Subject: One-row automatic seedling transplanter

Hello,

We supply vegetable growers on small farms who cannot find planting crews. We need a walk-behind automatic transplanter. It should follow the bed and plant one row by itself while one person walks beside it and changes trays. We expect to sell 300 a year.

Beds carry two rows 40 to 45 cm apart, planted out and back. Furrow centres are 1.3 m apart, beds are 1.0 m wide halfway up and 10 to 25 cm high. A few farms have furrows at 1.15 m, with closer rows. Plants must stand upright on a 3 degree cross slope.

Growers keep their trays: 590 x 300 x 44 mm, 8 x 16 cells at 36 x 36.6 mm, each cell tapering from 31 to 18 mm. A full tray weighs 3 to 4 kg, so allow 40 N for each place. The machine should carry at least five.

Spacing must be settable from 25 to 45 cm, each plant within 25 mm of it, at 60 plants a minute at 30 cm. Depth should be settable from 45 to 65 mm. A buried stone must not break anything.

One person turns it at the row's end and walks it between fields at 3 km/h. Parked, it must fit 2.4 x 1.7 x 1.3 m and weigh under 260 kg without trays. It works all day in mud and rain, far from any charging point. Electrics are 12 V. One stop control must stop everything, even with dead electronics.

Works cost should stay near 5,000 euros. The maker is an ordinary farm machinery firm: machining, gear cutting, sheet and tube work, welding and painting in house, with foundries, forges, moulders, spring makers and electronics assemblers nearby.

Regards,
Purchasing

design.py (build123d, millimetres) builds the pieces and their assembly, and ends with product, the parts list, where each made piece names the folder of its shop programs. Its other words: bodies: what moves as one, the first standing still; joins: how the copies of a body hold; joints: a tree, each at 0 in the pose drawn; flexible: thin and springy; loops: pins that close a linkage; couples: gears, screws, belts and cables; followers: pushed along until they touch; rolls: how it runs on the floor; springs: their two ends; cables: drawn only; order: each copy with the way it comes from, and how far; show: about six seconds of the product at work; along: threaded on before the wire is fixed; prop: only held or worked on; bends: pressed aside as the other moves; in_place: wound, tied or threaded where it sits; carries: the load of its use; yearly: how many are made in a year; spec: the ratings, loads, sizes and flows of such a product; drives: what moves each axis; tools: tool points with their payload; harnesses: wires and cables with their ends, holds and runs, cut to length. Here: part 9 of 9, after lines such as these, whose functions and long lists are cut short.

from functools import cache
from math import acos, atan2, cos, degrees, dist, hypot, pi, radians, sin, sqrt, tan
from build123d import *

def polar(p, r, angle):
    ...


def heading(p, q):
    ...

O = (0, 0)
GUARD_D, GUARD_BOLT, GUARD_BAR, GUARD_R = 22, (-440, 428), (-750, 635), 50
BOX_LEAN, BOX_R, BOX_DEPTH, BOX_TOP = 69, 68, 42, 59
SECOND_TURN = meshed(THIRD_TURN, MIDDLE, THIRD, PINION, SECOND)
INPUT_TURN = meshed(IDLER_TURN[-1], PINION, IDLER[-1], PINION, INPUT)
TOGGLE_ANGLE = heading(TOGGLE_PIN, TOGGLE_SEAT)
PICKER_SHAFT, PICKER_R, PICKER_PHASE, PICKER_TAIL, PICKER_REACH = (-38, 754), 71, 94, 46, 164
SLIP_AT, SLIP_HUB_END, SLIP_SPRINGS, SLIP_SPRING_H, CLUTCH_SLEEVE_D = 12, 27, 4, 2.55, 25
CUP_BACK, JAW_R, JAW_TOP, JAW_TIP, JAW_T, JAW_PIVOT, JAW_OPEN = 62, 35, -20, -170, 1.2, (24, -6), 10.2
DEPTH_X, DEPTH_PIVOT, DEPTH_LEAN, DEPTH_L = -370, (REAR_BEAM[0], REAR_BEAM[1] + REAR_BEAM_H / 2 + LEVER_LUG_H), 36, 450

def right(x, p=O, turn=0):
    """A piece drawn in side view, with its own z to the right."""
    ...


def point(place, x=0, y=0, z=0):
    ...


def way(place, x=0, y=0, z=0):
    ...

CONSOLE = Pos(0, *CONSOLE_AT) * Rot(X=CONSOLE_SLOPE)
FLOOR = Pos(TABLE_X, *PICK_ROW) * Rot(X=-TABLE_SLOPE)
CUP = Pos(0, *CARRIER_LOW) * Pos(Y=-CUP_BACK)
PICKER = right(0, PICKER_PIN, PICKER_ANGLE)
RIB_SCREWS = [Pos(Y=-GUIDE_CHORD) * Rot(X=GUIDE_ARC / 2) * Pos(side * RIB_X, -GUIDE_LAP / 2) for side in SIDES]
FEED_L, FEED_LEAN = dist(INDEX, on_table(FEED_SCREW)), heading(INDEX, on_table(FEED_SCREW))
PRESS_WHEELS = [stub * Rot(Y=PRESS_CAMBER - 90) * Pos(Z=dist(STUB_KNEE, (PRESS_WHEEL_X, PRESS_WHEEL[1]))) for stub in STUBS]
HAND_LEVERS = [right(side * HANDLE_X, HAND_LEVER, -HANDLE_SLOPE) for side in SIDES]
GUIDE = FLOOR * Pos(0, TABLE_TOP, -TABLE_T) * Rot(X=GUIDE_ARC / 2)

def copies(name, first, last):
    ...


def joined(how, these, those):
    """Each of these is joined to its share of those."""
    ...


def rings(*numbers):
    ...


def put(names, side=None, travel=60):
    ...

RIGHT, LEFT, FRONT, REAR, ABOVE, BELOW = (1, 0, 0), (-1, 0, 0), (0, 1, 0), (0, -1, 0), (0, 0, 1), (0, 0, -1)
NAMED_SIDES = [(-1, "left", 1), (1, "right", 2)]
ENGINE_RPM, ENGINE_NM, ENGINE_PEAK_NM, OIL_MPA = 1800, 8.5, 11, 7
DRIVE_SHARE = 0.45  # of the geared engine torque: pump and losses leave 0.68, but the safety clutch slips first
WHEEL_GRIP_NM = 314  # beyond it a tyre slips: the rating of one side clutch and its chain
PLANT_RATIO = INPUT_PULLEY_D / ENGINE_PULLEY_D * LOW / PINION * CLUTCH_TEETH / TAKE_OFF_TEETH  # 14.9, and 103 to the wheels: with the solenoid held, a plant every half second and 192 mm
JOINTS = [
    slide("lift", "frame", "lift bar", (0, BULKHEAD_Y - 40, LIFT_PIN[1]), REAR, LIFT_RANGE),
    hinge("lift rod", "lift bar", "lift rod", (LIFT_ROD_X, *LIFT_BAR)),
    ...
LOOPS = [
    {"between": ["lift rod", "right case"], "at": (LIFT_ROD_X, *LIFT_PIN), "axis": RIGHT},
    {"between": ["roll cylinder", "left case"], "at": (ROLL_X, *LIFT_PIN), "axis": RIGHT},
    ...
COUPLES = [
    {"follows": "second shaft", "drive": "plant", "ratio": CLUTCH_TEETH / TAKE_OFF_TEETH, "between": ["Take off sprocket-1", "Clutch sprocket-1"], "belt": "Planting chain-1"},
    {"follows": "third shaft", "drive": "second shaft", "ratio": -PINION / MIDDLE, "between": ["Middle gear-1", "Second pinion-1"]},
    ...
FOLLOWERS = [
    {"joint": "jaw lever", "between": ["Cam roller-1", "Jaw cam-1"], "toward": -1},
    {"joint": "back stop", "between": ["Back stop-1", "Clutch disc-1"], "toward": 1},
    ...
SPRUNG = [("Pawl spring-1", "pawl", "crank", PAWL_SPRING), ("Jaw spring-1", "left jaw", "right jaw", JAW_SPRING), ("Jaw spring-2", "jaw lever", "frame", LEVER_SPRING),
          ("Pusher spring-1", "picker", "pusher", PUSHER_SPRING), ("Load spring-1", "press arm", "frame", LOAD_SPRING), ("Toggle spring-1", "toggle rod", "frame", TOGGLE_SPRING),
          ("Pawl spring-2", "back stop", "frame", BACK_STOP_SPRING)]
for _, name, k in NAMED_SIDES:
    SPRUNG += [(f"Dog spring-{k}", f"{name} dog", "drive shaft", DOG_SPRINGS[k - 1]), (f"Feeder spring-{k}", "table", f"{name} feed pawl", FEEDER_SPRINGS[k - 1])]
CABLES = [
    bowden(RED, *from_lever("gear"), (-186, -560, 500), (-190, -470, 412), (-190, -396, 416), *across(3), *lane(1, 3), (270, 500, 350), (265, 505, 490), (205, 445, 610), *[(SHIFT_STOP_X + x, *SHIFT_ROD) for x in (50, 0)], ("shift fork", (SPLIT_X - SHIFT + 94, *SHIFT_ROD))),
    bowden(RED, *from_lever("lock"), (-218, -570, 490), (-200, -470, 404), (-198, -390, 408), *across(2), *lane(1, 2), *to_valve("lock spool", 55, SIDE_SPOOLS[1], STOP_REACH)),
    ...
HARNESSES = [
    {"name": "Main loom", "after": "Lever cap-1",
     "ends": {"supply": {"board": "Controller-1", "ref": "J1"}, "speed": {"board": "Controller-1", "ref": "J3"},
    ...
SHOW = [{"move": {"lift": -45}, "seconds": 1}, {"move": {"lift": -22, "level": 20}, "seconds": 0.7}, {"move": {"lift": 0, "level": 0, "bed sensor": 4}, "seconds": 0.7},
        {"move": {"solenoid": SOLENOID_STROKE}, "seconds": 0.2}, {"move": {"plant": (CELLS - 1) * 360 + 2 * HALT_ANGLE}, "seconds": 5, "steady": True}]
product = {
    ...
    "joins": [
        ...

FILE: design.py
        ["Lever bezel-1", "Console-1", "snap"], ["Keypad-1", "Panel plate-1", "glue"], ["Keypad keys-1", "Keypad-1", "glue"], ["Display-1", "Keypad-1", "glue"],
        *joined("press", copies("Standoff", 1, 4), ["Lever plate-1"]), *joined("snap", copies("Grommet", 1, 2), ["Lever plate-1"]),
        *joined("clamp", copies("Lever cap", 1, 2), ["Handle-1"]), *joined("press", copies("Post plug", 1, 2), copies("Rack post", 1, 2)),
        *joined("weld", copies("Shelf arm", 1, 6), copies("Rack post", 1, 2)), *joined("weld", copies("Shelf", 1, 3), copies("Shelf arm", 1, 3)),
        *joined("weld", copies("Shelf", 1, 3), copies("Shelf arm", 4, 6)), *joined("weld", copies("Long rack arm", 1, 2), copies("Rack post", 1, 2)),
        *joined("weld", copies("Short rack arm", 1, 2), copies("Rack post", 1, 2)), *joined("press", copies("Arm plug", 1, 6), copies("Shelf arm", 1, 6)),
        *joined("press", copies("Arm plug", 7, 10), [*copies("Long rack arm", 1, 2), *copies("Short rack arm", 1, 2)]),
        *joined("weld", copies("Rack side", 1, 4), ["Long rack arm-1", "Short rack arm-1"]),
        *joined("weld", copies("Rack side", 1, 4), ["Long rack arm-2", "Short rack arm-2"]), *joined("weld", copies("Rack rung", 1, 12), ["Rack side-1", "Rack side-3"]),
        *joined("weld", copies("Rack rung", 1, 12), ["Rack side-2", "Rack side-4"]), *joined("rests", copies("Plug tray", 1, 2), copies("Shelf", 1, 2)),
        *joined("rests", copies("Seedlings", 1, 2), copies("Plug tray", 1, 2)),
    ],
    "joints": JOINTS,
    "loops": LOOPS,
    "couples": COUPLES,
    "followers": FOLLOWERS,
    "springs": [{"copy": copy, "from": [a, ends[0]], "to": [b, ends[1]]} for copy, a, b, ends in SPRUNG],
    "bends": [[claw, "Pusher pad-1"] for claw in ("Left claw-1", "Right claw-1")],
    "rolls": {"along": FRONT, "wheels": [[f"{name} {wheel}", f"{tyre}-{k}"] for wheel, tyre in (("wheel", "Tyre"), ("front wheel", "Front tyre")) for _, name, k in NAMED_SIDES], "driven_by": "left wheel"},
    # The engine drives both wheels and the planting shaft; "brake" is the pilot-operated check valve, which locks the oil in a cylinder
    "drives": [
        {"joint": "plant", "by": ["Engine-1", "Engine shaft-1"], "rated": round(ENGINE_NM * PLANT_RATIO * DRIVE_SHARE), "peak": round(ENGINE_PEAK_NM * PLANT_RATIO * DRIVE_SHARE), "speed": round(6 * ENGINE_RPM / PLANT_RATIO)},
        {"joint": "lift", "by": ["Lift cylinder-1", "Lift ram-1"], "rated": 7900, "peak": round(OIL_MPA * pi * (25 ** 2 - 15 ** 2)), "speed": 35, "brake": True},
        {"joint": "level", "by": ["Roll ram-1", "Roll cylinder-1"], "rated": 5000, "peak": round(OIL_MPA * pi * 16 ** 2), "speed": 20, "brake": True},
        {"joint": "solenoid", "by": ["Solenoid-1", "Plunger-1"], "rated": 20, "peak": 40, "speed": 150},
    ],
    "tools": [{"on": "Jaw-2", "at": point(CUP, z=JAW_TIP), "payload_kg": 0.03}, {"on": "Right claw-1", "at": point(PICKER, PICKER_REACH), "payload_kg": 0.03}],
    "carries": [{"on": [copy], "newtons": 40} for copy in ("Shelf-3", "Tray table-1", "Rack rung-3", "Rack rung-9")],
    # Supply rails
    #   AC, 12 V 3.3 A: the engine's lighting coil, by the lighting coil lead to the rectifier-regulator
    #   +12 V, 1.7 A: the rectifier-regulator (3 A fuse), by the main loom to J1; F1 and D1 guard it on the board
    #   +5 V, 0.1 A: U1 on the controller, for the microcontroller, buzzer, key panel and sensors
    # Loads and inputs
    #   solenoid, 1.5 A: Q1 with clamp diode D2, J2, solenoid loom; without power its spring drops the stop arm and planting ends
    #   speed sensor: J3, main loom; gear and planting lever sensors: J5, lever sensor leads; key panel: J4, key panel lead
    #   stop knob: earths the ignition through the main loom, past the controller, and so stops every drive
    "cables": CABLES,
    "harnesses": HARNESSES,
    "order": [
        put(copies("Rail", 1, 2)), put(copies("Cross tube", 1, 2), ABOVE), put(copies("Riser", 1, 2), REAR), put(["Rear beam-1"], REAR), put(["Front plate-1"], FRONT),
        put(["Bumper-1"], FRONT), put(copies("Table lug", 1, 2), FRONT), put(copies("Handle bracket", 1, 2), REAR), put(copies("Saddle", 2, 3), LEFT),
        put(["Saddle-1", "Saddle-4"], RIGHT), put(copies("Pivot housing", 1, 2), ABOVE), put(["Swing stop-1"], LEFT), put(copies("Pivot lug", 1, 2), REAR), put(copies("Pivot lug", 3, 4), BELOW),
        put(["Centre plate-1"], ABOVE, 400), put(["Bulkhead-1"], ABOVE, 250), put(copies("Hanger post", 1, 2), RIGHT), put(["Tension post-1"], LEFT),
        put(copies("Hood stay", 1, 2), ABOVE), put(copies("Rear stay", 1, 2), ABOVE), put(["Clutch bracket-1"], LEFT), put(["Stop arm post-1", "Back stop post-1"], RIGHT), put(copies("Cover stay", 1, 2), LEFT),
        put(copies("Socket", 1, 2), ABOVE), put(["Engine bed-1"], ABOVE), put(["Load bracket-1"], ABOVE), put(["Lever lug-6"], ABOVE), put(["Cable stop-1"], LEFT),
        put(copies("Cable stop", 2, 3), REAR), put(["Shift stop-1"], REAR), put(["Cable post-1", "Toggle seat-1"], LEFT), put(["Guard stay-1", "Shoe bracket-1"], ABOVE), put(copies("Cable guide", 1, 2), LEFT),
        put(copies("Cable guide", 3, 4), RIGHT), put(["Guide bracket-1"], REAR), put(copies("Guide boss", 1, 2), REAR), put(["Valve stop-1"], RIGHT), put(["Stop arm post-2"], REAR),
        put(["Swing bush-1", "Swing bush-4"], RIGHT, 30), put(copies("Swing bush", 2, 3), LEFT, 30), put(copies("Guide bush", 1, 2), FRONT),
        {"group": "rod sleeve", "steps": [
            put(["Rod sleeve-1"]), put(["Ball plunger-1"], way(right(0, O, BOX_LEAN), y=-1)), put(["Ball plunger-2"], way(right(0, O, BOX_LEAN), y=1))]},
        {"group": "left gearbox half", "steps": [
            put(["Left gearbox-1"]), put([*copies("Bearing 6002 inner", 1, 3), *copies("Bearing 6002 outer", 1, 3)], RIGHT),
            put(["Bearing 6005 inner-1", "Bearing 6005 outer-1"], RIGHT),
            put(copies("Dowel 5x14", 1, 2), RIGHT), put(["@rod sleeve"], RIGHT), put(["Idler-1"], RIGHT), put(["Needle cage-1"], RIGHT), put(["Idler pin-1"], RIGHT)]},
        {"group": "right gearbox half", "steps": [
            put(["Right gearbox-1"]), put(["Axle seal-2"], RIGHT), put(["Rod seal-1"], LEFT), put(["Rod bush-1"], LEFT),
            put(["Idler-2"], LEFT), put(["Needle cage-2"], LEFT), put(["Idler pin-2"], LEFT)]},
        {"group": "selector", "steps": [
            put(["Shift rod-1"]), put(["Shift fork-1"], LEFT, 100), put(["Spring pin 4x24-1"], way(right(0, O, BOX_LEAN), y=-1)),
            put(["Sliding gear-1"], (0, *polar(O, -1, BOX_LEAN)))]},
        # Through the open bores of the left half an anvil backs each inner ring, and then each shaft; the end cover and the seals, over a fitting sleeve, follow the pressing
        {"group": "gearbox", "steps": [
            put(["@left gearbox half"]), put(["Hex spacer-1"], RIGHT), put(["Output sleeve-1"], RIGHT), put(["Third shaft-1"], RIGHT), put(["Second shaft-1"], RIGHT, 120),
            put(["Input shaft-1"], RIGHT, 140), put(["Low gear-1"], RIGHT, 120), put(["Final pinion-1"], RIGHT, 120),
            put(["Reverse gear-1"], RIGHT, 120), put(["Final gear-1"], RIGHT, 120), put(["Second pinion-1"], RIGHT, 120), put(["Middle gear-1"], RIGHT, 120),
            put(["Hex spacer-2"], RIGHT), put(["@selector"], RIGHT, 160), put(["High gear-1"], RIGHT), put([*copies("Bearing 6002 inner", 4, 6), *copies("Bearing 6002 outer", 4, 6)], RIGHT),
            put(["Bearing 6005 inner-2", "Bearing 6005 outer-2"], RIGHT), put(["@right gearbox half"], RIGHT, 120),
            put(copies("Bolt M6x16", 1, 4), LEFT), put(copies("Shaft seal", 1, 2), LEFT), put(["Axle seal-1"], LEFT), put(["End cover-1"], LEFT),
            put(["Drain plug-1", "Oil plug-1"], LEFT), put(["Take off sprocket-1"], LEFT),
            put(["Spring pin 5x26-8"], way(right(0, O, SECOND_TURN), x=1))]},
        put(["@gearbox"], (0, *polar(O, 1, BOX_LEAN)), 500), put(["Bolt M6x25-1", *copies("Bolt M6x25", 3, 6)], LEFT, 140), {"put": ["Bolt M6x25-2"], "path": [(-60, 0, 0), (0, 0, 400)]},
        put(["Input pulley-1"], LEFT),
        put(["Spring pin 5x30-1"], way(right(0, O, INPUT_TURN), x=1)), {"put": ["Lift cylinder-1", "Lift ram-1"], "path": [(0, -175, 0), (300, 0, 0)]},
        put(copies("Bolt M8x25", 1, 4), FRONT), put(["Speed sensor-1"], RIGHT), put(["Hose adaptor-1"], RIGHT), put(["Suction adaptor-1"], LEFT),
        put(["Regulator-1"], ABOVE), put(copies("Bolt M6x10", 6, 7), ABOVE),
        {"group": "depth rocker", "steps": [
            put(["Depth rocker-1"]), put(["Sheath lug-1"], REAR), put(["Sensor lever-1"], REAR), put(["Shoulder screw 8x7x6-2"], REAR)]},
        put(["@depth rocker"], REAR), put(["Shoulder screw 8x7x6-1"], REAR), put(["Valve block-1", *copies("Valve spool", 1, 3)], REAR), put(copies("Bolt M8x20", 1, 2), FRONT),
        {"group": "drive tube", "steps": [
            put(["Drive tube-1"]), put(["Hex bush-1"], LEFT), put(["Hex bush-2"], RIGHT)]},
        put(["Collar 45-3"], ABOVE),
        {"group": "left swing", "steps": [
            put(["Left swing tube-1"]), put(["Lift arm-1"], RIGHT, 300), put(["Tread collar-1"], LEFT)]},
        put(["Collar 45-1"], (0, 1, -1)), put(["@left swing"], LEFT, 140),
        {"group": "left inner shell", "steps": [
            put(["Case shell-1"]), put(["Head boss-1"], RIGHT), put(["Axle boss-1"], RIGHT), put(["Slide tube-1"], RIGHT),
            put(["Bearing 6005 inner-3", "Bearing 6005 outer-3"], LEFT), put(["Bearing 6005 inner-5", "Bearing 6005 outer-5"], LEFT)]},
        {"group": "left outer shell", "steps": [
            put(["Case shell-3"]), put(["Clutch cap-1"], LEFT), put(["Axle boss-3"], LEFT), put(["Bearing 6002 inner-7", "Bearing 6002 outer-7"], RIGHT),
            put(["Bearing 6005 inner-7", "Bearing 6005 outer-7"], RIGHT)]},
        {"group": "left spindle", "steps": [
            put(["Clutch spindle-1"]), put(["Clutch arm-1"], ABOVE), put(["Spindle seal-1"], BELOW, 20)]},
        {"group": "left shaft", "steps": [
            put(["Left shaft-1"]), put(["Head sleeve-1"], LEFT, 120), put(["Spring pin 4x24-2"], ABOVE), put(["Head sprocket-1"], RIGHT, 600)]},
        {"group": "left chain case", "steps": [
            put(["@left inner shell"]), put(["@left shaft"], LEFT, 600), put(["Short axle-1"], LEFT, 200),
            put(["Foot sprocket-1"], LEFT, 200),
            put(["Dog collar-1"], LEFT), put(["Dog spring-1"], LEFT), put(["Spring seat-1"], LEFT), {"put": ["Wheel chain-1"], "in_place": "wound"}, put(["Chain slipper-1"], LEFT),
            put(["Case gasket-1"], LEFT), put(["@left outer shell"], LEFT, 180), put(copies("Spring pin 4x8", 1, 4), LEFT),
            put(["Grease plug-1"], RIGHT), put(["Grease plug-2"], LEFT), put(copies("Bolt M5x16", 1, 10), LEFT), put(copies("Nut M5", 1, 10), RIGHT),
            put(["Bolt M6x45-1"], RIGHT), put(["Nut M6-1"], LEFT), put(["Axle seal-3"], RIGHT, 140), put(["Sealing cap-1"], LEFT), put(["Bolt M6x10-14"], LEFT), put(["@left spindle"], ABOVE),
            put(["Clutch strap-1"], ABOVE), put(copies("Bolt M5x10", 1, 2), LEFT)]},
        {"group": "right swing", "steps": [
            put(["Right swing tube-1"]), put(["Lift arm-2"], RIGHT), put(["Tread collar-2"], RIGHT)]},
        put(["Collar 45-2"], (0, 1, -1)), put(["@right swing"], RIGHT, 140),
        {"group": "right inner shell", "steps": [
            put(["Case shell-2"]), put(["Head boss-2"], LEFT), put(["Axle boss-2"], LEFT), put(["Slide tube-2"], LEFT),
            put(["Bearing 6005 inner-4", "Bearing 6005 outer-4"], RIGHT), put(["Bearing 6005 inner-6", "Bearing 6005 outer-6"], RIGHT)]},
        {"group": "right outer shell", "steps": [
            put(["Case shell-4"]), put(["Clutch cap-2"], RIGHT), put(["Axle boss-4"], RIGHT), put(["Bearing 6002 inner-8", "Bearing 6002 outer-8"], LEFT),
            put(["Bearing 6005 inner-8", "Bearing 6005 outer-8"], LEFT)]},
        {"group": "right spindle", "steps": [
            put(["Clutch spindle-2"]), put(["Clutch arm-2"], ABOVE), put(["Spindle seal-2"], BELOW, 20)]},
        {"group": "right shaft", "steps": [
            put(["Right shaft-1"]), put(["Head sleeve-2"], RIGHT, 120), put(["Spring pin 4x24-3"], ABOVE), put(["Head sprocket-2"], LEFT, 600)]},
        {"group": "right chain case", "steps": [
            put(["@right inner shell"]), put(["@right shaft"], RIGHT, 600), put(["Wheel axle-1"], RIGHT, 200),
            put(["Foot sprocket-2"], RIGHT, 200),
            put(["Dog collar-2"], RIGHT), put(["Dog spring-2"], RIGHT), put(["Spring seat-2"], RIGHT), {"put": ["Wheel chain-2"], "in_place": "wound"}, put(["Chain slipper-2"], RIGHT),
            put(["Case gasket-2"], RIGHT), put(["@right outer shell"], RIGHT, 180), put(copies("Spring pin 4x8", 5, 8), RIGHT),
            put(["Grease plug-3"], LEFT), put(["Grease plug-4"], RIGHT), put(copies("Bolt M5x16", 11, 20), RIGHT), put(copies("Nut M5", 11, 20), LEFT),
            put(["Bolt M6x45-2"], LEFT), put(["Nut M6-2"], RIGHT), put(["Axle seal-4"], RIGHT, 140), put(["Sealing cap-2"], LEFT), put(["Bolt M6x10-15"], LEFT), put(["@right spindle"], ABOVE),
            put(["Clutch strap-2"], ABOVE), put(copies("Bolt M5x10", 3, 4), RIGHT)]},
        put(["@left chain case"], LEFT, 600), put(["@drive tube"], RIGHT, 500), put(["Spring pin 5x26-1"], BELOW), put(["@right chain case"], RIGHT, 400),
        put([*copies("Tread screw", 1, 2), *copies("Tread screw", 5, 6)], FRONT), put([*copies("Tread screw", 3, 4), *copies("Tread screw", 7, 8)], REAR),
        {"group": "left wheel", "steps": [
            put(["Wheel hub-1"]), put(["Hub flange-1"], RIGHT), put(["Rim half-1"], RIGHT), put(["Tyre-1"], RIGHT, 120), put(["Valve rim half-1"], RIGHT),
            put(copies("Bolt M8x16", 9, 14), RIGHT), put(copies("Nut M8", 5, 10), LEFT), put(copies("Bolt M8x16", 1, 4), RIGHT)]},
        {"group": "right wheel", "steps": [
            put(["Wheel hub-2"]), put(["Hub flange-2"], RIGHT), put(["Rim half-2"], RIGHT), put(["Tyre-2"], RIGHT, 120), put(["Valve rim half-2"], RIGHT),
            put(copies("Bolt M8x16", 15, 20), RIGHT), put(copies("Nut M8", 11, 16), LEFT), put(copies("Bolt M8x16", 5, 8), RIGHT)]},
        {"group": "flank disc", "steps": [
            put(["Wheel hub-3"]), put(["Hub flange-3"], RIGHT), put(["Flank disc-1"], LEFT), put(copies("Bolt M8x12", 1, 4), LEFT)]},
        put(["@left wheel"], RIGHT, 140), put(["@flank disc"], RIGHT, 140), put(["Spring pin 8x40-3"], FRONT, 40), put(["@right wheel"], RIGHT, 120),
        {"put": copies("Spring pin 8x40", 1, 2), "path": [(0, 40, 0), (150, 0, 0)]},
        {"group": "lift bar", "steps": [
            put(["Lift bar-1"]), put(["Lift lug-1"], REAR), put(["Lift lug-2"], FRONT)]},
        put(["@lift bar"], RIGHT, 500), put(["Guide rod-1"], FRONT, 400), put(copies("Spring pin 5x50", 1, 2), ABOVE), put(["Shoulder screw 16x40x18-1"], ABOVE), put(["Nut M12-1"], BELOW),
        put(["Lift rod-1"], RIGHT),
        put(["Roll cylinder-1", "Roll ram-1"], LEFT), put(["Shoulder screw 16x16x12-1", "Shoulder screw 16x16x12-3"], LEFT),
        put(["Shoulder screw 16x16x12-2", "Shoulder screw 16x16x12-4"], RIGHT),
        {"group": "slip hub", "steps": [
            put(["Slip hub-1"]), put(["Clutch sprocket-1"], RIGHT)]},
        {"group": "clutch", "steps": [
            put(["Clutch sleeve-1"]), put(["Ratchet-1"], LEFT), put(["Bush-1"], LEFT), put(["Bush-2"], RIGHT), put(["@slip hub"], RIGHT),
            *[put([copy], RIGHT) for copy in (*copies("Slip spring", 1, SLIP_SPRINGS), "Support washer-1", "Circlip-1")]]},
        {"group": "clutch disc", "steps": [
            put(["Clutch disc-1"]), put(["Pin hub-1"], LEFT), put(["Long anchor-1"], RIGHT), put(["Clutch stop-1"], RIGHT), put(["Clutch pawl-1"], RIGHT),
            put(["Short anchor-1"], RIGHT), put(["Shoulder screw 8x7x6-3"], RIGHT), put(["Pawl spring-1"], RIGHT)]},
        {"group": "jaw cam", "steps": [
            put(["Jaw cam-1"]), put(["Pin hub-2"], LEFT)]},
        {"group": "cup crank", "steps": [
            put(["Cup crank-1"]), put(["Pin hub-3"], LEFT)]},
        {"group": "picker crank", "steps": [
            put(["Picker crank-1"]), put(["Pin hub-4"], LEFT)]},
        {"group": "planting lid", "steps": [
            put(["Left planting case-1"]), put([*copies("Bearing 6002 inner", 9, 10), *copies("Bearing 6002 outer", 9, 10)], RIGHT), put(["Shaft seal-3"], LEFT)]},
        {"group": "crank shaft", "steps": [
            put(["Planting shaft-1"]), put(["Small sprocket-1"], RIGHT), put(["Spring pin 5x26-2"], FRONT)]},
        {"group": "picker shaft", "steps": [
            put(["Picker shaft-1"]), put(["Small sprocket-2"], LEFT), put(["Spring pin 5x26-3"], FRONT)]},
        {"group": "planting case", "steps": [
            put(["Right planting case-1"]), put([*copies("Bearing 6002 inner", 11, 12), *copies("Bearing 6002 outer", 11, 12)], LEFT),
            put(copies("Dowel 5x14", 3, 4), LEFT), put(["@crank shaft"], LEFT), put(["@picker shaft"], LEFT), put(copies("Shaft seal", 4, 5), RIGHT),
            {"put": ["Picker chain-1"], "in_place": "wound"}, put(["Chain shoe-2"], LEFT), put(["@planting lid"], LEFT, 320), put(copies("Bolt M6x16", 5, 8), LEFT),
            put(["Slot cover-1"], LEFT), put(["Bolt M5x45-1"], LEFT), put(["Slot cover-2"], RIGHT), put(["Nut M5-29"], RIGHT), put(["Collar 15-1"], LEFT, 260),
            put(["@clutch"], LEFT, 260), put(["@clutch disc"], LEFT, 260), put(["Spring pin 5x30-4"], FRONT), put(["@jaw cam"], LEFT, 200),
            put(["Spring pin 5x30-5"], FRONT)]},
        put(["@planting case"], LEFT, 400), {"put": ["Bolt M6x25-7"], "path": [(-30, 0, 0), (0, 30, 250)]}, {"put": ["Bolt M6x25-8"], "path": [(-30, 0, 0), (0, -120, 0)]},
        put(copies("Bolt M6x25", 9, 12), LEFT, 30), put(["@cup crank"], RIGHT, 30), put(["@picker crank"], RIGHT, 30), put(copies("Spring pin 5x30", 6, 7), REAR),
        {"group": "jaw lever", "steps": [
            put(["Jaw lever-1"]), put(["Cam roller-1"], LEFT), put(["Washer M6-1"], RIGHT), put(["Washer M6-2"], RIGHT), put(["Roller nut-1"], RIGHT)]},
        {"put": ["@jaw lever"], "path": [(0, 0, -4), (-60, 0, 0)]}, put(["Shoulder screw 8x7x6-6"], LEFT), put(["Short anchor-5"], LEFT), put(["Long anchor-3"], LEFT), put(["Jaw spring-2"], LEFT),
        {"group": "trip", "steps": [
            put(["Plunger-1", "Solenoid-1"]), put(["Stop arm-1"], BELOW), put(["Spring pin 5x14-1"], RIGHT)]},
        put(["@trip"], ABOVE, 100), {"put": ["Shoulder screw 8x7x6-4"], "path": [(25, 0, 0), (0, 0, 250)]}, put(copies("Bolt M5x12", 1, 2), LEFT),
        {"group": "back stop", "steps": [
            put(["Back stop-1"]), put(["Short anchor-2"], LEFT)]},
        put(["Long anchor-2"], RIGHT, 25), put(["@back stop"], FRONT), put(["Shoulder screw 8x7x6-5"], RIGHT, 25), put(["Pawl spring-2"], FRONT),
        {"put": ["Planting chain-1"], "in_place": "wound"}, put(["Chain shoe-1"], RIGHT, 25), put(["Washer M5-1"], RIGHT, 25), put(["Bolt M5x35-1"], RIGHT, 38), put(["Nut M5-28"], LEFT, 12),
        put(["Clutch cover-1"], ABOVE, 100), put(copies("Bolt M6x10", 4, 5), LEFT),
        {"group": "lower link", "steps": [
            put(["Lower link-1"]), put(["Link boss-1"], RIGHT), put(["Bearing 608 inner-1", "Bearing 608 outer-1"], LEFT), put(["Ring spacer-1"], RIGHT),
            put(["Bearing 608 inner-10", "Bearing 608 outer-10"], RIGHT)]},
        {"group": "hanger", "steps": [
            put(["Hanger-1"]), put(["Link boss-2", "Link boss-7"], RIGHT), put(rings(2, 18), LEFT), put(["Ring spacer-2", "Ring spacer-9"], RIGHT), put(rings(11, 21), RIGHT)]},
        {"group": "rear hanger", "steps": [
            put(["Hanger-2"]), put(["Link boss-6", "Link boss-8"], RIGHT), put(rings(17, 19), LEFT), put(["Ring spacer-8", "Ring spacer-10"], RIGHT), put(rings(20, 22), RIGHT)]},
        {"group": "link head", "steps": [
            put(["Link head-1"]), put(copies("Link boss", 3, 4), RIGHT), put(rings(3, 4), LEFT), put(copies("Ring spacer", 3, 4), RIGHT), put(rings(12, 13), RIGHT)]},
        {"group": "steering link", "steps": [
            put(["Steering link-1"]), put([*copies("Bearing 608 inner", 7, 8), *copies("Bearing 608 outer", 7, 8)], RIGHT)]},
        {"group": "left jaw", "steps": [
            put(["Jaw yoke-1"]), put(["Jaw-1"], RIGHT), put(["Short anchor-3"], way(CUP, y=-1))]},
        {"group": "right jaw", "steps": [
            put(["Jaw yoke-2"]), put(["Jaw-2"], LEFT), put(["Short anchor-4"], way(CUP, y=-1))]},
        {"group": "cup", "steps": [
            put(["Cup frame-1"]), put(["Funnel-1"], way(CUP, z=1)), put(["Carrier-1"], FRONT), put(["Cup stop-1"], RIGHT),
            put(copies("Carrier boss", 1, 2), LEFT), put([*copies("Bearing 608 inner", 5, 6), *copies("Bearing 608 outer", 5, 6)], LEFT), put(copies("Ring spacer", 5, 6), RIGHT, 25),
            put([*copies("Bearing 608 inner", 14, 15), *copies("Bearing 608 outer", 14, 15)], RIGHT, 25), put(["@right jaw"], way(CUP, z=-1)), put(["@left jaw"], LEFT),
            {"put": ["Shoulder screw 5x4.5x4-1"], "path": [way(CUP, y=-9), way(CUP, JAW_PIVOT[0], -20), way(CUP, z=120)]},
            {"put": ["Shoulder screw 5x4.5x4-2"], "path": [way(CUP, y=9), way(CUP, JAW_PIVOT[0], 20), way(CUP, z=120)]},
            {"put": ["Shoulder screw 5x4.5x4-3"], "path": [way(CUP, y=9), way(CUP, -JAW_PIVOT[0], 20), way(CUP, z=120)]},
            {"put": ["Shoulder screw 5x4.5x4-4"], "path": [way(CUP, y=-9), way(CUP, -JAW_PIVOT[0], -20), way(CUP, z=120)]}, put(["Jaw spring-1"], REAR)]},
        {"group": "picker pin", "steps": [
            put(["Picker pin-1"]), put(["Pusher cam-1"], RIGHT)]},
        {"group": "pusher", "steps": [
            put(["Pusher yoke-1"]), put(["Pusher rod-1"], way(PICKER, x=1)), put(["Pusher roller-1"], LEFT), put(["Claw block-1"], way(PICKER, x=1), 100),
            put(["Pusher spring-1"], way(PICKER, x=1)), put(["Pusher pad-1"], way(PICKER, x=1)), put(["Pad screw-1"], way(PICKER, x=1))]},
        {"group": "picker arm", "steps": [
            put(["Picker arm-1"]), put(["Link boss-5"], RIGHT), put(["Bearing 608 inner-9", "Bearing 608 outer-9"], LEFT), put(["Ring spacer-7"], RIGHT),
            put(["Bearing 608 inner-16", "Bearing 608 outer-16"], RIGHT)]},
        put(["Pivot spacer-1"], RIGHT), put(["@lower link"], RIGHT), put(["Pivot cap-1"], RIGHT), put(["Bolt M8x35-1"], RIGHT), put(["Upper link-1"], RIGHT),
        put(copies("Pivot spacer", 3, 4), RIGHT), put(["@link head"], RIGHT), put(copies("Pivot cap", 3, 4), RIGHT), put(copies("Bolt M8x35", 3, 4), RIGHT),
        put(["Pivot spacer-2", *copies("Pivot spacer", 10, 12)], RIGHT), put(["@hanger"], RIGHT), put(["@rear hanger"], RIGHT),
        put(["Pivot cap-2", *copies("Pivot cap", 9, 11)], RIGHT), put(["Bolt M8x35-2", *copies("Bolt M8x35", 7, 9)], RIGHT),
        put(copies("Pivot spacer", 5, 6), RIGHT), put(["@cup"], REAR, 100), put(copies("Pivot cap", 5, 6), RIGHT, 25), put(copies("Bolt M8x35", 5, 6), RIGHT, 36),
        put(["Pivot spacer-9"], RIGHT), put(["@picker arm"], RIGHT), put(["@picker pin"], RIGHT), put(["Spring pin 3x20-1"], way(right(0, O, PICKER_PHASE), y=-1)),
        put(copies("Pivot spacer", 7, 8), RIGHT), put(["@steering link"], FRONT), put(["Pivot cap-7"], RIGHT),
        {"put": ["Pivot cap-8"], "path": [(1.5, 0, 0), way(PICKER, x=-60)]}, put(copies("Bolt M8x22", 1, 2), RIGHT), put(copies("Claw spacer", 1, 2), RIGHT),
        put(["@pusher"], RIGHT), put(["Left claw-1", "Right claw-1"], way(PICKER, y=-1), 45), put(copies("Cap screw M4x55", 1, 2), RIGHT),
        {"group": "left press wheel", "steps": [
            put(["Stub axle-1"]), put(["Collar 12-1"], way(PRESS_WHEELS[0], z=1), 70), put(["Press wheel-1"], way(PRESS_WHEELS[0], z=1)),
            put(["Collar 12-2"], way(PRESS_WHEELS[0], z=1))]},
        {"group": "right press wheel", "steps": [
            put(["Stub axle-2"]), put(["Collar 12-3"], way(PRESS_WHEELS[1], z=1), 70), put(["Press wheel-2"], way(PRESS_WHEELS[1], z=1)),
            put(["Collar 12-4"], way(PRESS_WHEELS[1], z=1))]},
        {"group": "press arm", "steps": [
            put(["Press arm-1"]), put(copies("Arm eye", 1, 2), FRONT), put(["Stub socket-1"], LEFT), put(["Stub socket-2"], RIGHT), put(["Load rod-1"], ABOVE),
            put(["@left press wheel"], BELOW, 200), put(["@right press wheel"], BELOW, 200), put(copies("Spring pin 5x26", 6, 7), FRONT),
            put(["Load spring-1"], ABOVE, 300)]},
        put(["@press arm"], BELOW, 300), put(["Shoulder screw 10x9x8-1"], LEFT, 30), put(["Shoulder screw 10x9x8-2"], RIGHT, 30), put(["Spring pin 4x24-4"], RIGHT),
        put(["Sensor skid-1"], BELOW), put(["Shoulder screw 10x3x8-1"], LEFT), put(["Shoulder screw 10x3x8-2"], RIGHT), put(copies("Scraper stem", 1, 2), REAR),
        put(copies("Bolt M6x45", 3, 6), REAR), put(copies("Nut M6", 5, 8), FRONT), put(["Left scraper-1", "Right scraper-1"], REAR), put(copies("Bolt M6x10", 8, 11), REAR),
        {"group": "left rocker", "steps": [
            put(["Feeder rocker-1"]), put(["Pin hub-8"], LEFT), put(["Stop pin-3"], LEFT), put(["Stud spacer-2"], LEFT), put(["Cam roller-2"], LEFT)]},
        {"group": "left feed pawl", "steps": [
            put(["Feed pawl-1"]), put(["Short anchor-6"], LEFT)]},
        {"group": "left feed cam", "steps": [
            put(["Feed cam-1"]), put(["Pin hub-5"], LEFT)]},
        {"group": "left upright", "steps": [
            put(["Upright-1"]), put(["Chain cover end-1"], RIGHT), put(["Bush-3"], LEFT)]},
        {"group": "right rocker", "steps": [
            put(["Feeder rocker-2"]), put(["Pin hub-9"], RIGHT), put(["Stop pin-4"], RIGHT), put(["Stud spacer-3"], RIGHT), put(["Cam roller-3"], RIGHT)]},
        {"group": "right feed pawl", "steps": [
            put(["Feed pawl-2"]), put(["Short anchor-7"], RIGHT)]},
        {"group": "right feed cam", "steps": [
            put(["Feed cam-2"]), put(["Pin hub-6"], RIGHT)]},
        {"group": "right upright", "steps": [
            put(["Upright-2"]), put(["Bush-4"], RIGHT)]},
        {"group": "table", "steps": [
            put(["Tray table-1"]), put(["Carriage-1"], way(FLOOR, z=-1)), put(copies("Guide rib", 1, 2), way(FLOOR, z=-1)),
            put(copies("Return guide", 1, 2), way(FLOOR, y=1), 300), put(["Cross wire-1"], BELOW), put(copies("Cross wire", 2, 3), REAR),
            put(["Return hoop-1"], way(FLOOR, z=1), 20), {"put": ["Tray catch-1"], "path": [way(FLOOR, z=-12), (-80, 0, 0)]},
            {"put": ["Tray catch-2"], "path": [way(FLOOR, z=-12), (80, 0, 0)]}, put(["Catch clamp-1"], LEFT), put(["Catch clamp-2"], RIGHT),
            {"put": copies("Button screw M5x12", 3, 6), "path": [way(FLOOR, z=14), way(FLOOR, y=-120)]},
            {"put": copies("Nut M5", 24, 25), "path": [way(FLOOR, z=-10), (-80, 0, 0)]}, {"put": copies("Nut M5", 26, 27), "path": [way(FLOOR, z=-10), (80, 0, 0)]},
            put(copies("Bush", 5, 7), LEFT), put(copies("Bush", 8, 10), RIGHT), put(["Feeder anchor-1"], LEFT), put(["Feeder anchor-2"], RIGHT),
            put(["Stop pin-1"], LEFT), put(["Stop pin-2"], RIGHT), put(["Follower nut-1"], RIGHT), put(copies("Bolt M5x12", 3, 4), LEFT),
            put(["Feed screw-1"], RIGHT, 700), put(["Feeder shaft-1"], RIGHT, 250), put(["@left rocker"], LEFT), put(["@right rocker"], RIGHT),
            put(copies("Spring pin 5x30", 11, 12), way(FLOOR, y=-1), 35), {"put": ["@left feed pawl"], "path": [way(FLOOR, z=24), way(FLOOR, y=26), way(FLOOR, z=110)]},
            {"put": ["@right feed pawl"], "path": [way(FLOOR, z=24), way(FLOOR, y=26), way(FLOOR, z=110)]}, put(["Shoulder screw 6x4.5x5-1"], LEFT),
            put(["Shoulder screw 6x4.5x5-2"], RIGHT), put(["Feeder spring-1"], LEFT), put(["Feeder spring-2"], RIGHT), put(copies("Guide shaft", 1, 2), RIGHT, 700),
            put(["@left feed cam"], LEFT, 170), put(["@right feed cam"], RIGHT, 170), put(copies("Spring pin 5x30", 8, 9), FRONT, 35), put(["Small sprocket-3"], LEFT),
            put(["Spring pin 5x26-5"], FRONT), put(["@left upright"], LEFT), put(["@right upright"], RIGHT), put(copies("Bolt M8x20", 3, 4), LEFT),
            put(copies("Bolt M8x20", 5, 6), RIGHT), put(["Collar 15-2"], LEFT), put(["Collar 15-3"], RIGHT)]},
        put(["@table"], ABOVE, 500),
        {"group": "index gear", "steps": [
            put(["Index gear-1"]), put(["Pin hub-7"], RIGHT)]},
        put(["@index gear"], LEFT), put(["Spring pin 5x30-10"], FRONT),
        {"group": "index pinion", "steps": [
            put(["Index pinion-1"]), put(["Index sprocket-1"], RIGHT)]},
        {"group": "side rail", "steps": [
            put(["Side rail-1"]), put(["Chain guard-1"], RIGHT), put(copies("Chain cover stay", 1, 2), RIGHT), put(["Index guard-1"], LEFT), put(copies("Long bush", 1, 2), RIGHT), put(["Index shaft-1"], LEFT, 70),
            put(["@index pinion"], RIGHT), put(["Spring pin 5x26-4"], FRONT, 35)]},
        put(["@side rail"], LEFT), put(copies("Bolt M8x50", 1, 2), LEFT, 70), put(copies("Nut M8", 19, 20), RIGHT), put(copies("Bolt M8x30", 5, 6), RIGHT),
        put(copies("Nut M8", 21, 22), LEFT), {"put": ["Feed chain-1"], "in_place": "wound"}, put(["Washer M5-2"], RIGHT), put(["Chain shoe-3"], RIGHT), put(["Bolt M5x35-2"], RIGHT),
        put(["Nut M5-30"], LEFT, 25), {"put": ["Chain cover-1"], "path": [(30, 0, 0), (0, *polar(O, -27, FEED_LEAN)), (0, *polar(O, 150, FEED_LEAN - 90))]}, put(copies("Bolt M6x10", 12, 13), RIGHT, 25),
        put(["Engine-1", "Engine shaft-1"], ABOVE, 400), put(copies("Bolt M8x30", 1, 4), BELOW), {"put": copies("Nut M8", 1, 2), "path": [(0, 0, 15), (-150, 0, 0)]},
        put(copies("Nut M8", 3, 4), ABOVE, 15), put(["Engine pulley-1"], LEFT),
        {"group": "tensioner", "steps": [
            put(["Tension arm-1"]), put(["Jockey-1"], LEFT), put(["Shoulder screw 10x22x8-1"], LEFT), put(["Brake pad-1"], LEFT), put(["Large washer-1"], LEFT),
            put(["Bolt M6x30-1"], LEFT)]},
        {"group": "toggle", "steps": [
            put(["Toggle rod-1"]), put(["Toggle spring-1"], (0, *polar(O, 1, TOGGLE_ANGLE)), 130)]},
        put(["@tensioner"], LEFT), put(["Shoulder screw 10x9x10-1"], LEFT), {"put": ["@toggle"], "path": [(0, *polar(O, -32, TOGGLE_ANGLE)), (0, *polar(O, 100, TOGGLE_ANGLE + 90))]},
        put(["Stud spacer-1"], (0, *polar(O, -1, TOGGLE_ANGLE))), put(["Shoulder screw 8x10x15-1"], RIGHT, 30), {"put": ["Belt-1"], "in_place": "wound"},
        put(["Belt guard-1"], ABOVE, 250), put(copies("Bolt M6x10", 1, 2), ABOVE), put(["Bolt M6x10-3"], LEFT, 30),
        put(["Pump driver-1"], LEFT), put(copies("Pump pillar", 1, 3), LEFT, 70), put(["Pump plate-1"], LEFT), put(copies("Cap screw M6x80", 1, 3), LEFT, 90),
        put(["Pump-1", "Pump rotor-1"], LEFT), put(copies("Bolt M6x16", 9, 10), LEFT),
        {"group": "handle", "steps": [
            put(["Handle-1"]), put(["Handle tie-1"], BELOW), put(["Lever plate-1"], way(CONSOLE, z=1)), put(copies("Lever lug", 1, 5), way(CONSOLE, z=1)),
            put(copies("Standoff", 1, 4), way(CONSOLE, z=-1)), put(copies("Friction washer", 1, 5), way(CONSOLE, z=1)), put(["Gear lever-1"], way(CONSOLE, z=1)),
            put(copies("Long lever", 1, 2), way(CONSOLE, z=1)), put(copies("Short lever", 1, 2), way(CONSOLE, z=1)), put(copies("Magnet", 1, 2), RIGHT, 12),
            put(copies("Friction washer", 7, 11), way(CONSOLE, z=1)), put(copies("Disc spring", 1, 4), way(CONSOLE, z=1)),
            put([*copies("Bolt M8x25", 5, 7), "Bolt M8x25-9"], RIGHT, 28), put(["Bolt M8x25-8"], way(CONSOLE, y=1), 28),
            put([*copies("Nut M8", 27, 29), "Nut M8-31"], LEFT, 12), put(["Nut M8-30"], way(CONSOLE, y=-1), 12), put(copies("Console post", 1, 4), way(CONSOLE, z=1)),
            put(copies("Bolt M5x10", 5, 8), way(CONSOLE, z=-1)), put(["Controller-1"], way(CONSOLE, z=1)), put(copies("Board screw", 1, 4), way(CONSOLE, z=1)),
            put(copies("Lever sensor", 1, 2), way(CONSOLE, z=1)), put(copies("Cap screw M4x16", 1, 2), way(CONSOLE, z=1)), put(copies("Nut M4", 1, 2), way(CONSOLE, z=-1)),
            put(copies("Grommet", 1, 2), way(CONSOLE, z=1)), put(copies("Handle plug", 1, 2), BELOW, 130)]},
        put(["@handle"], REAR, 200), put(copies("Bolt M8x40", 1, 2), RIGHT, 45), put(copies("Bolt M8x40", 3, 4), LEFT, 45), put(copies("Nut M8", 23, 24), LEFT, 12),
        put(copies("Nut M8", 25, 26), RIGHT, 12),
        {"group": "guard bar", "steps": [
            put(["Guard bar-1"]), {"put": copies("Guard plug", 1, 2), "from": (0, *polar(O, 1, heading(GUARD_BAR, GUARD_BOLT))), "travel": 40}]},
        put(["@guard bar"], REAR), {"put": ["Tie bar-1"], "path": [(0, -16, 46), (650, 0, 0)]}, put(["Bolt M8x40-5"], LEFT), put(["Bolt M8x40-6"], RIGHT),
        put(["Friction washer-6"], ABOVE), put(["Depth lever-1"], ABOVE), put(["Friction washer-12"], ABOVE), put(["Disc spring-5"], ABOVE),
        put(["Bolt M8x25-10"], RIGHT, 28), put(["Nut M8-32"], LEFT), put(["Hand lever-1", "Lever saddle-1"], BELOW), put(["Hand lever-2", "Lever saddle-2"], BELOW),
        put(copies("Lever cap", 1, 2), ABOVE), put(copies("Cap screw M4x20", 1, 4), way(HAND_LEVERS[0], y=1)),

        {"group": "console", "steps": [
            put(["Console-1"]), put(["Clutch gate-1", "Depth gate-1", "Gear gate-1", "Panel plate-1", "Switch plate-1"], way(CONSOLE, z=1)),
            put(copies("Gate screw", 1, 6), way(CONSOLE, z=1)), put(copies("Nut M3", 1, 6), way(CONSOLE, z=-1)), put(["Lever bezel-1"], way(CONSOLE, z=1)),
            put(["Display-1", "Keypad-1", "Keypad keys-1"], way(CONSOLE, z=1)), put(["Choke knob-1", "Stop knob-1"], way(CONSOLE, z=1)),
            put(["Stop switch-1"], way(CONSOLE, z=-1)), put(["Nut M10-1"], way(CONSOLE, z=-1))]},
        {"put": ["@console"], "path": [way(CONSOLE, z=140), way(CONSOLE, y=-40), way(CONSOLE, z=30), way(CONSOLE, y=-300)]},
        put(copies("Button screw M5x12", 7, 10), way(CONSOLE, z=1)),
        put(["Green grip-1", "Grey grip-1", "Orange grip-1", "Pink grip-1", "Red grip-1"], way(CONSOLE, z=1), 70),
        put(["Black grip-1"], way(right(0, O, DEPTH_LEAN), y=1)), put(["Tray guide-1"], way(FLOOR, y=-1)), put(copies("Button screw M5x16", 1, 3), way(FLOOR, z=1)),
        put(["Tray brake-1"], way(FLOOR, z=-1), 12), {"put": ["Brake clamp-1"], "path": [way(FLOOR, z=-10.5), way(FLOOR, y=-15), way(FLOOR, z=-20), (500, 0, 0)]}, put(copies("Corner cap", 1, 2), way(GUIDE * RIB_SCREWS[0], y=-1)),
        put(copies("Button screw M5x12", 1, 2), way(GUIDE * RIB_SCREWS[0], z=1)), put(copies("Nut M5", 21, 23), way(FLOOR, z=-1), 20),
        put(["Bonnet-1", "Link hood-1"], ABOVE, 120), put(copies("Large washer", 2, 5), ABOVE), put(copies("Cover screw", 1, 4), ABOVE),
        {"group": "front beam", "steps": [
            put(["Front beam-1"]), put(["Rock tube-1"], REAR), put(["Rock bush-1"], REAR), put(["Rock bush-2"], FRONT)]},
        put(["@front beam"], RIGHT, 700), put(["Shoulder screw 16x150x18-1"], FRONT, 180), {"put": ["Nut M12-2"], "path": [(0, -20, 0), (0, 0, -150)]},
        {"group": "left guide roller", "steps": [
            put(["Roller stem-1"]), put(["Collar 20-1"], BELOW), put(["Guide roller-1"], ABOVE, 400), put(["Collar 20-2"], ABOVE, 300)]},
        {"group": "left leg", "steps": [
            put(["Front leg-1"]), put(["Thrust ring-1"], LEFT, 100), put(["Leg plug-1"], ABOVE)]},
        {"group": "left front leg", "steps": [
            put(["Front sleeve-1"]), put(["Leg socket-1"], REAR), put(["Roller arm-1"], FRONT), put(["Socket-3"], FRONT),
            put(["@left leg"], BELOW, 220), put(["Bolt M8x45-1"], RIGHT), put(["Nut M8-33"], LEFT), put(["Front tyre-1", "Front wheel-1"], LEFT, 100), put(["Thrust ring-3"], LEFT),
            put(["Spring pin 5x30-2"], REAR, 30), put(["Leg plug-3"], LEFT), put(["@left guide roller"], BELOW, 250), put(["Bolt M6x35-1"], RIGHT),
            put(["Nut M6-3"], LEFT)]},
        put(["@left front leg"], LEFT, 120),
        {"group": "right guide roller", "steps": [
            put(["Roller stem-2"]), put(["Collar 20-3"], BELOW), put(["Guide roller-2"], ABOVE, 400), put(["Collar 20-4"], ABOVE, 300)]},
        {"group": "right leg", "steps": [
            put(["Front leg-2"]), put(["Thrust ring-2"], RIGHT, 100), put(["Leg plug-2"], ABOVE)]},
        {"group": "right front leg", "steps": [
            put(["Front sleeve-2"]), put(["Leg socket-2"], REAR), put(["Roller arm-2"], FRONT), put(["Socket-4"], FRONT),
            put(["@right leg"], BELOW, 220), put(["Bolt M8x45-2"], LEFT), put(["Nut M8-34"], RIGHT), put(["Front tyre-2", "Front wheel-2"], RIGHT, 100), put(["Thrust ring-4"], RIGHT),
            put(["Spring pin 5x30-3"], REAR, 30), put(["Leg plug-4"], RIGHT), put(["@right guide roller"], BELOW, 250), put(["Bolt M6x35-2"], RIGHT),
            put(["Nut M6-4"], LEFT)]},
        put(["@right front leg"], RIGHT, 120),
        put(copies("Bolt M8x60", 1, 2), ABOVE), put(copies("Nut M8", 17, 18), BELOW),
        {"group": "rack", "steps": [
            put(copies("Rack post", 1, 2)), put(copies("Shelf arm", 1, 6), LEFT), put(copies("Shelf", 1, 3), ABOVE),
            put([*copies("Long rack arm", 1, 2), *copies("Short rack arm", 1, 2)], RIGHT), put(copies("Rack side", 1, 4), ABOVE), put(copies("Rack rung", 1, 12), ABOVE),
            put(copies("Post plug", 1, 2), ABOVE), put(copies("Arm plug", 1, 6), LEFT), put(copies("Arm plug", 7, 10), RIGHT)]},
        put(["@rack"], ABOVE, 100), put(copies("Bolt M6x35", 3, 4), LEFT), put(copies("Nut M6", 9, 10), RIGHT, 20), put(copies("Plug tray", 1, 2), LEFT, 350),
        put(copies("Seedlings", 1, 2), LEFT, 350),
    ],
    "show": SHOW,
    "spec": {"grams": 230000, "size": [None, 2170, None], "volts": 12, "loads": [{"joint": "left wheel", "newton_metres": WHEEL_GRIP_NM}]},
}
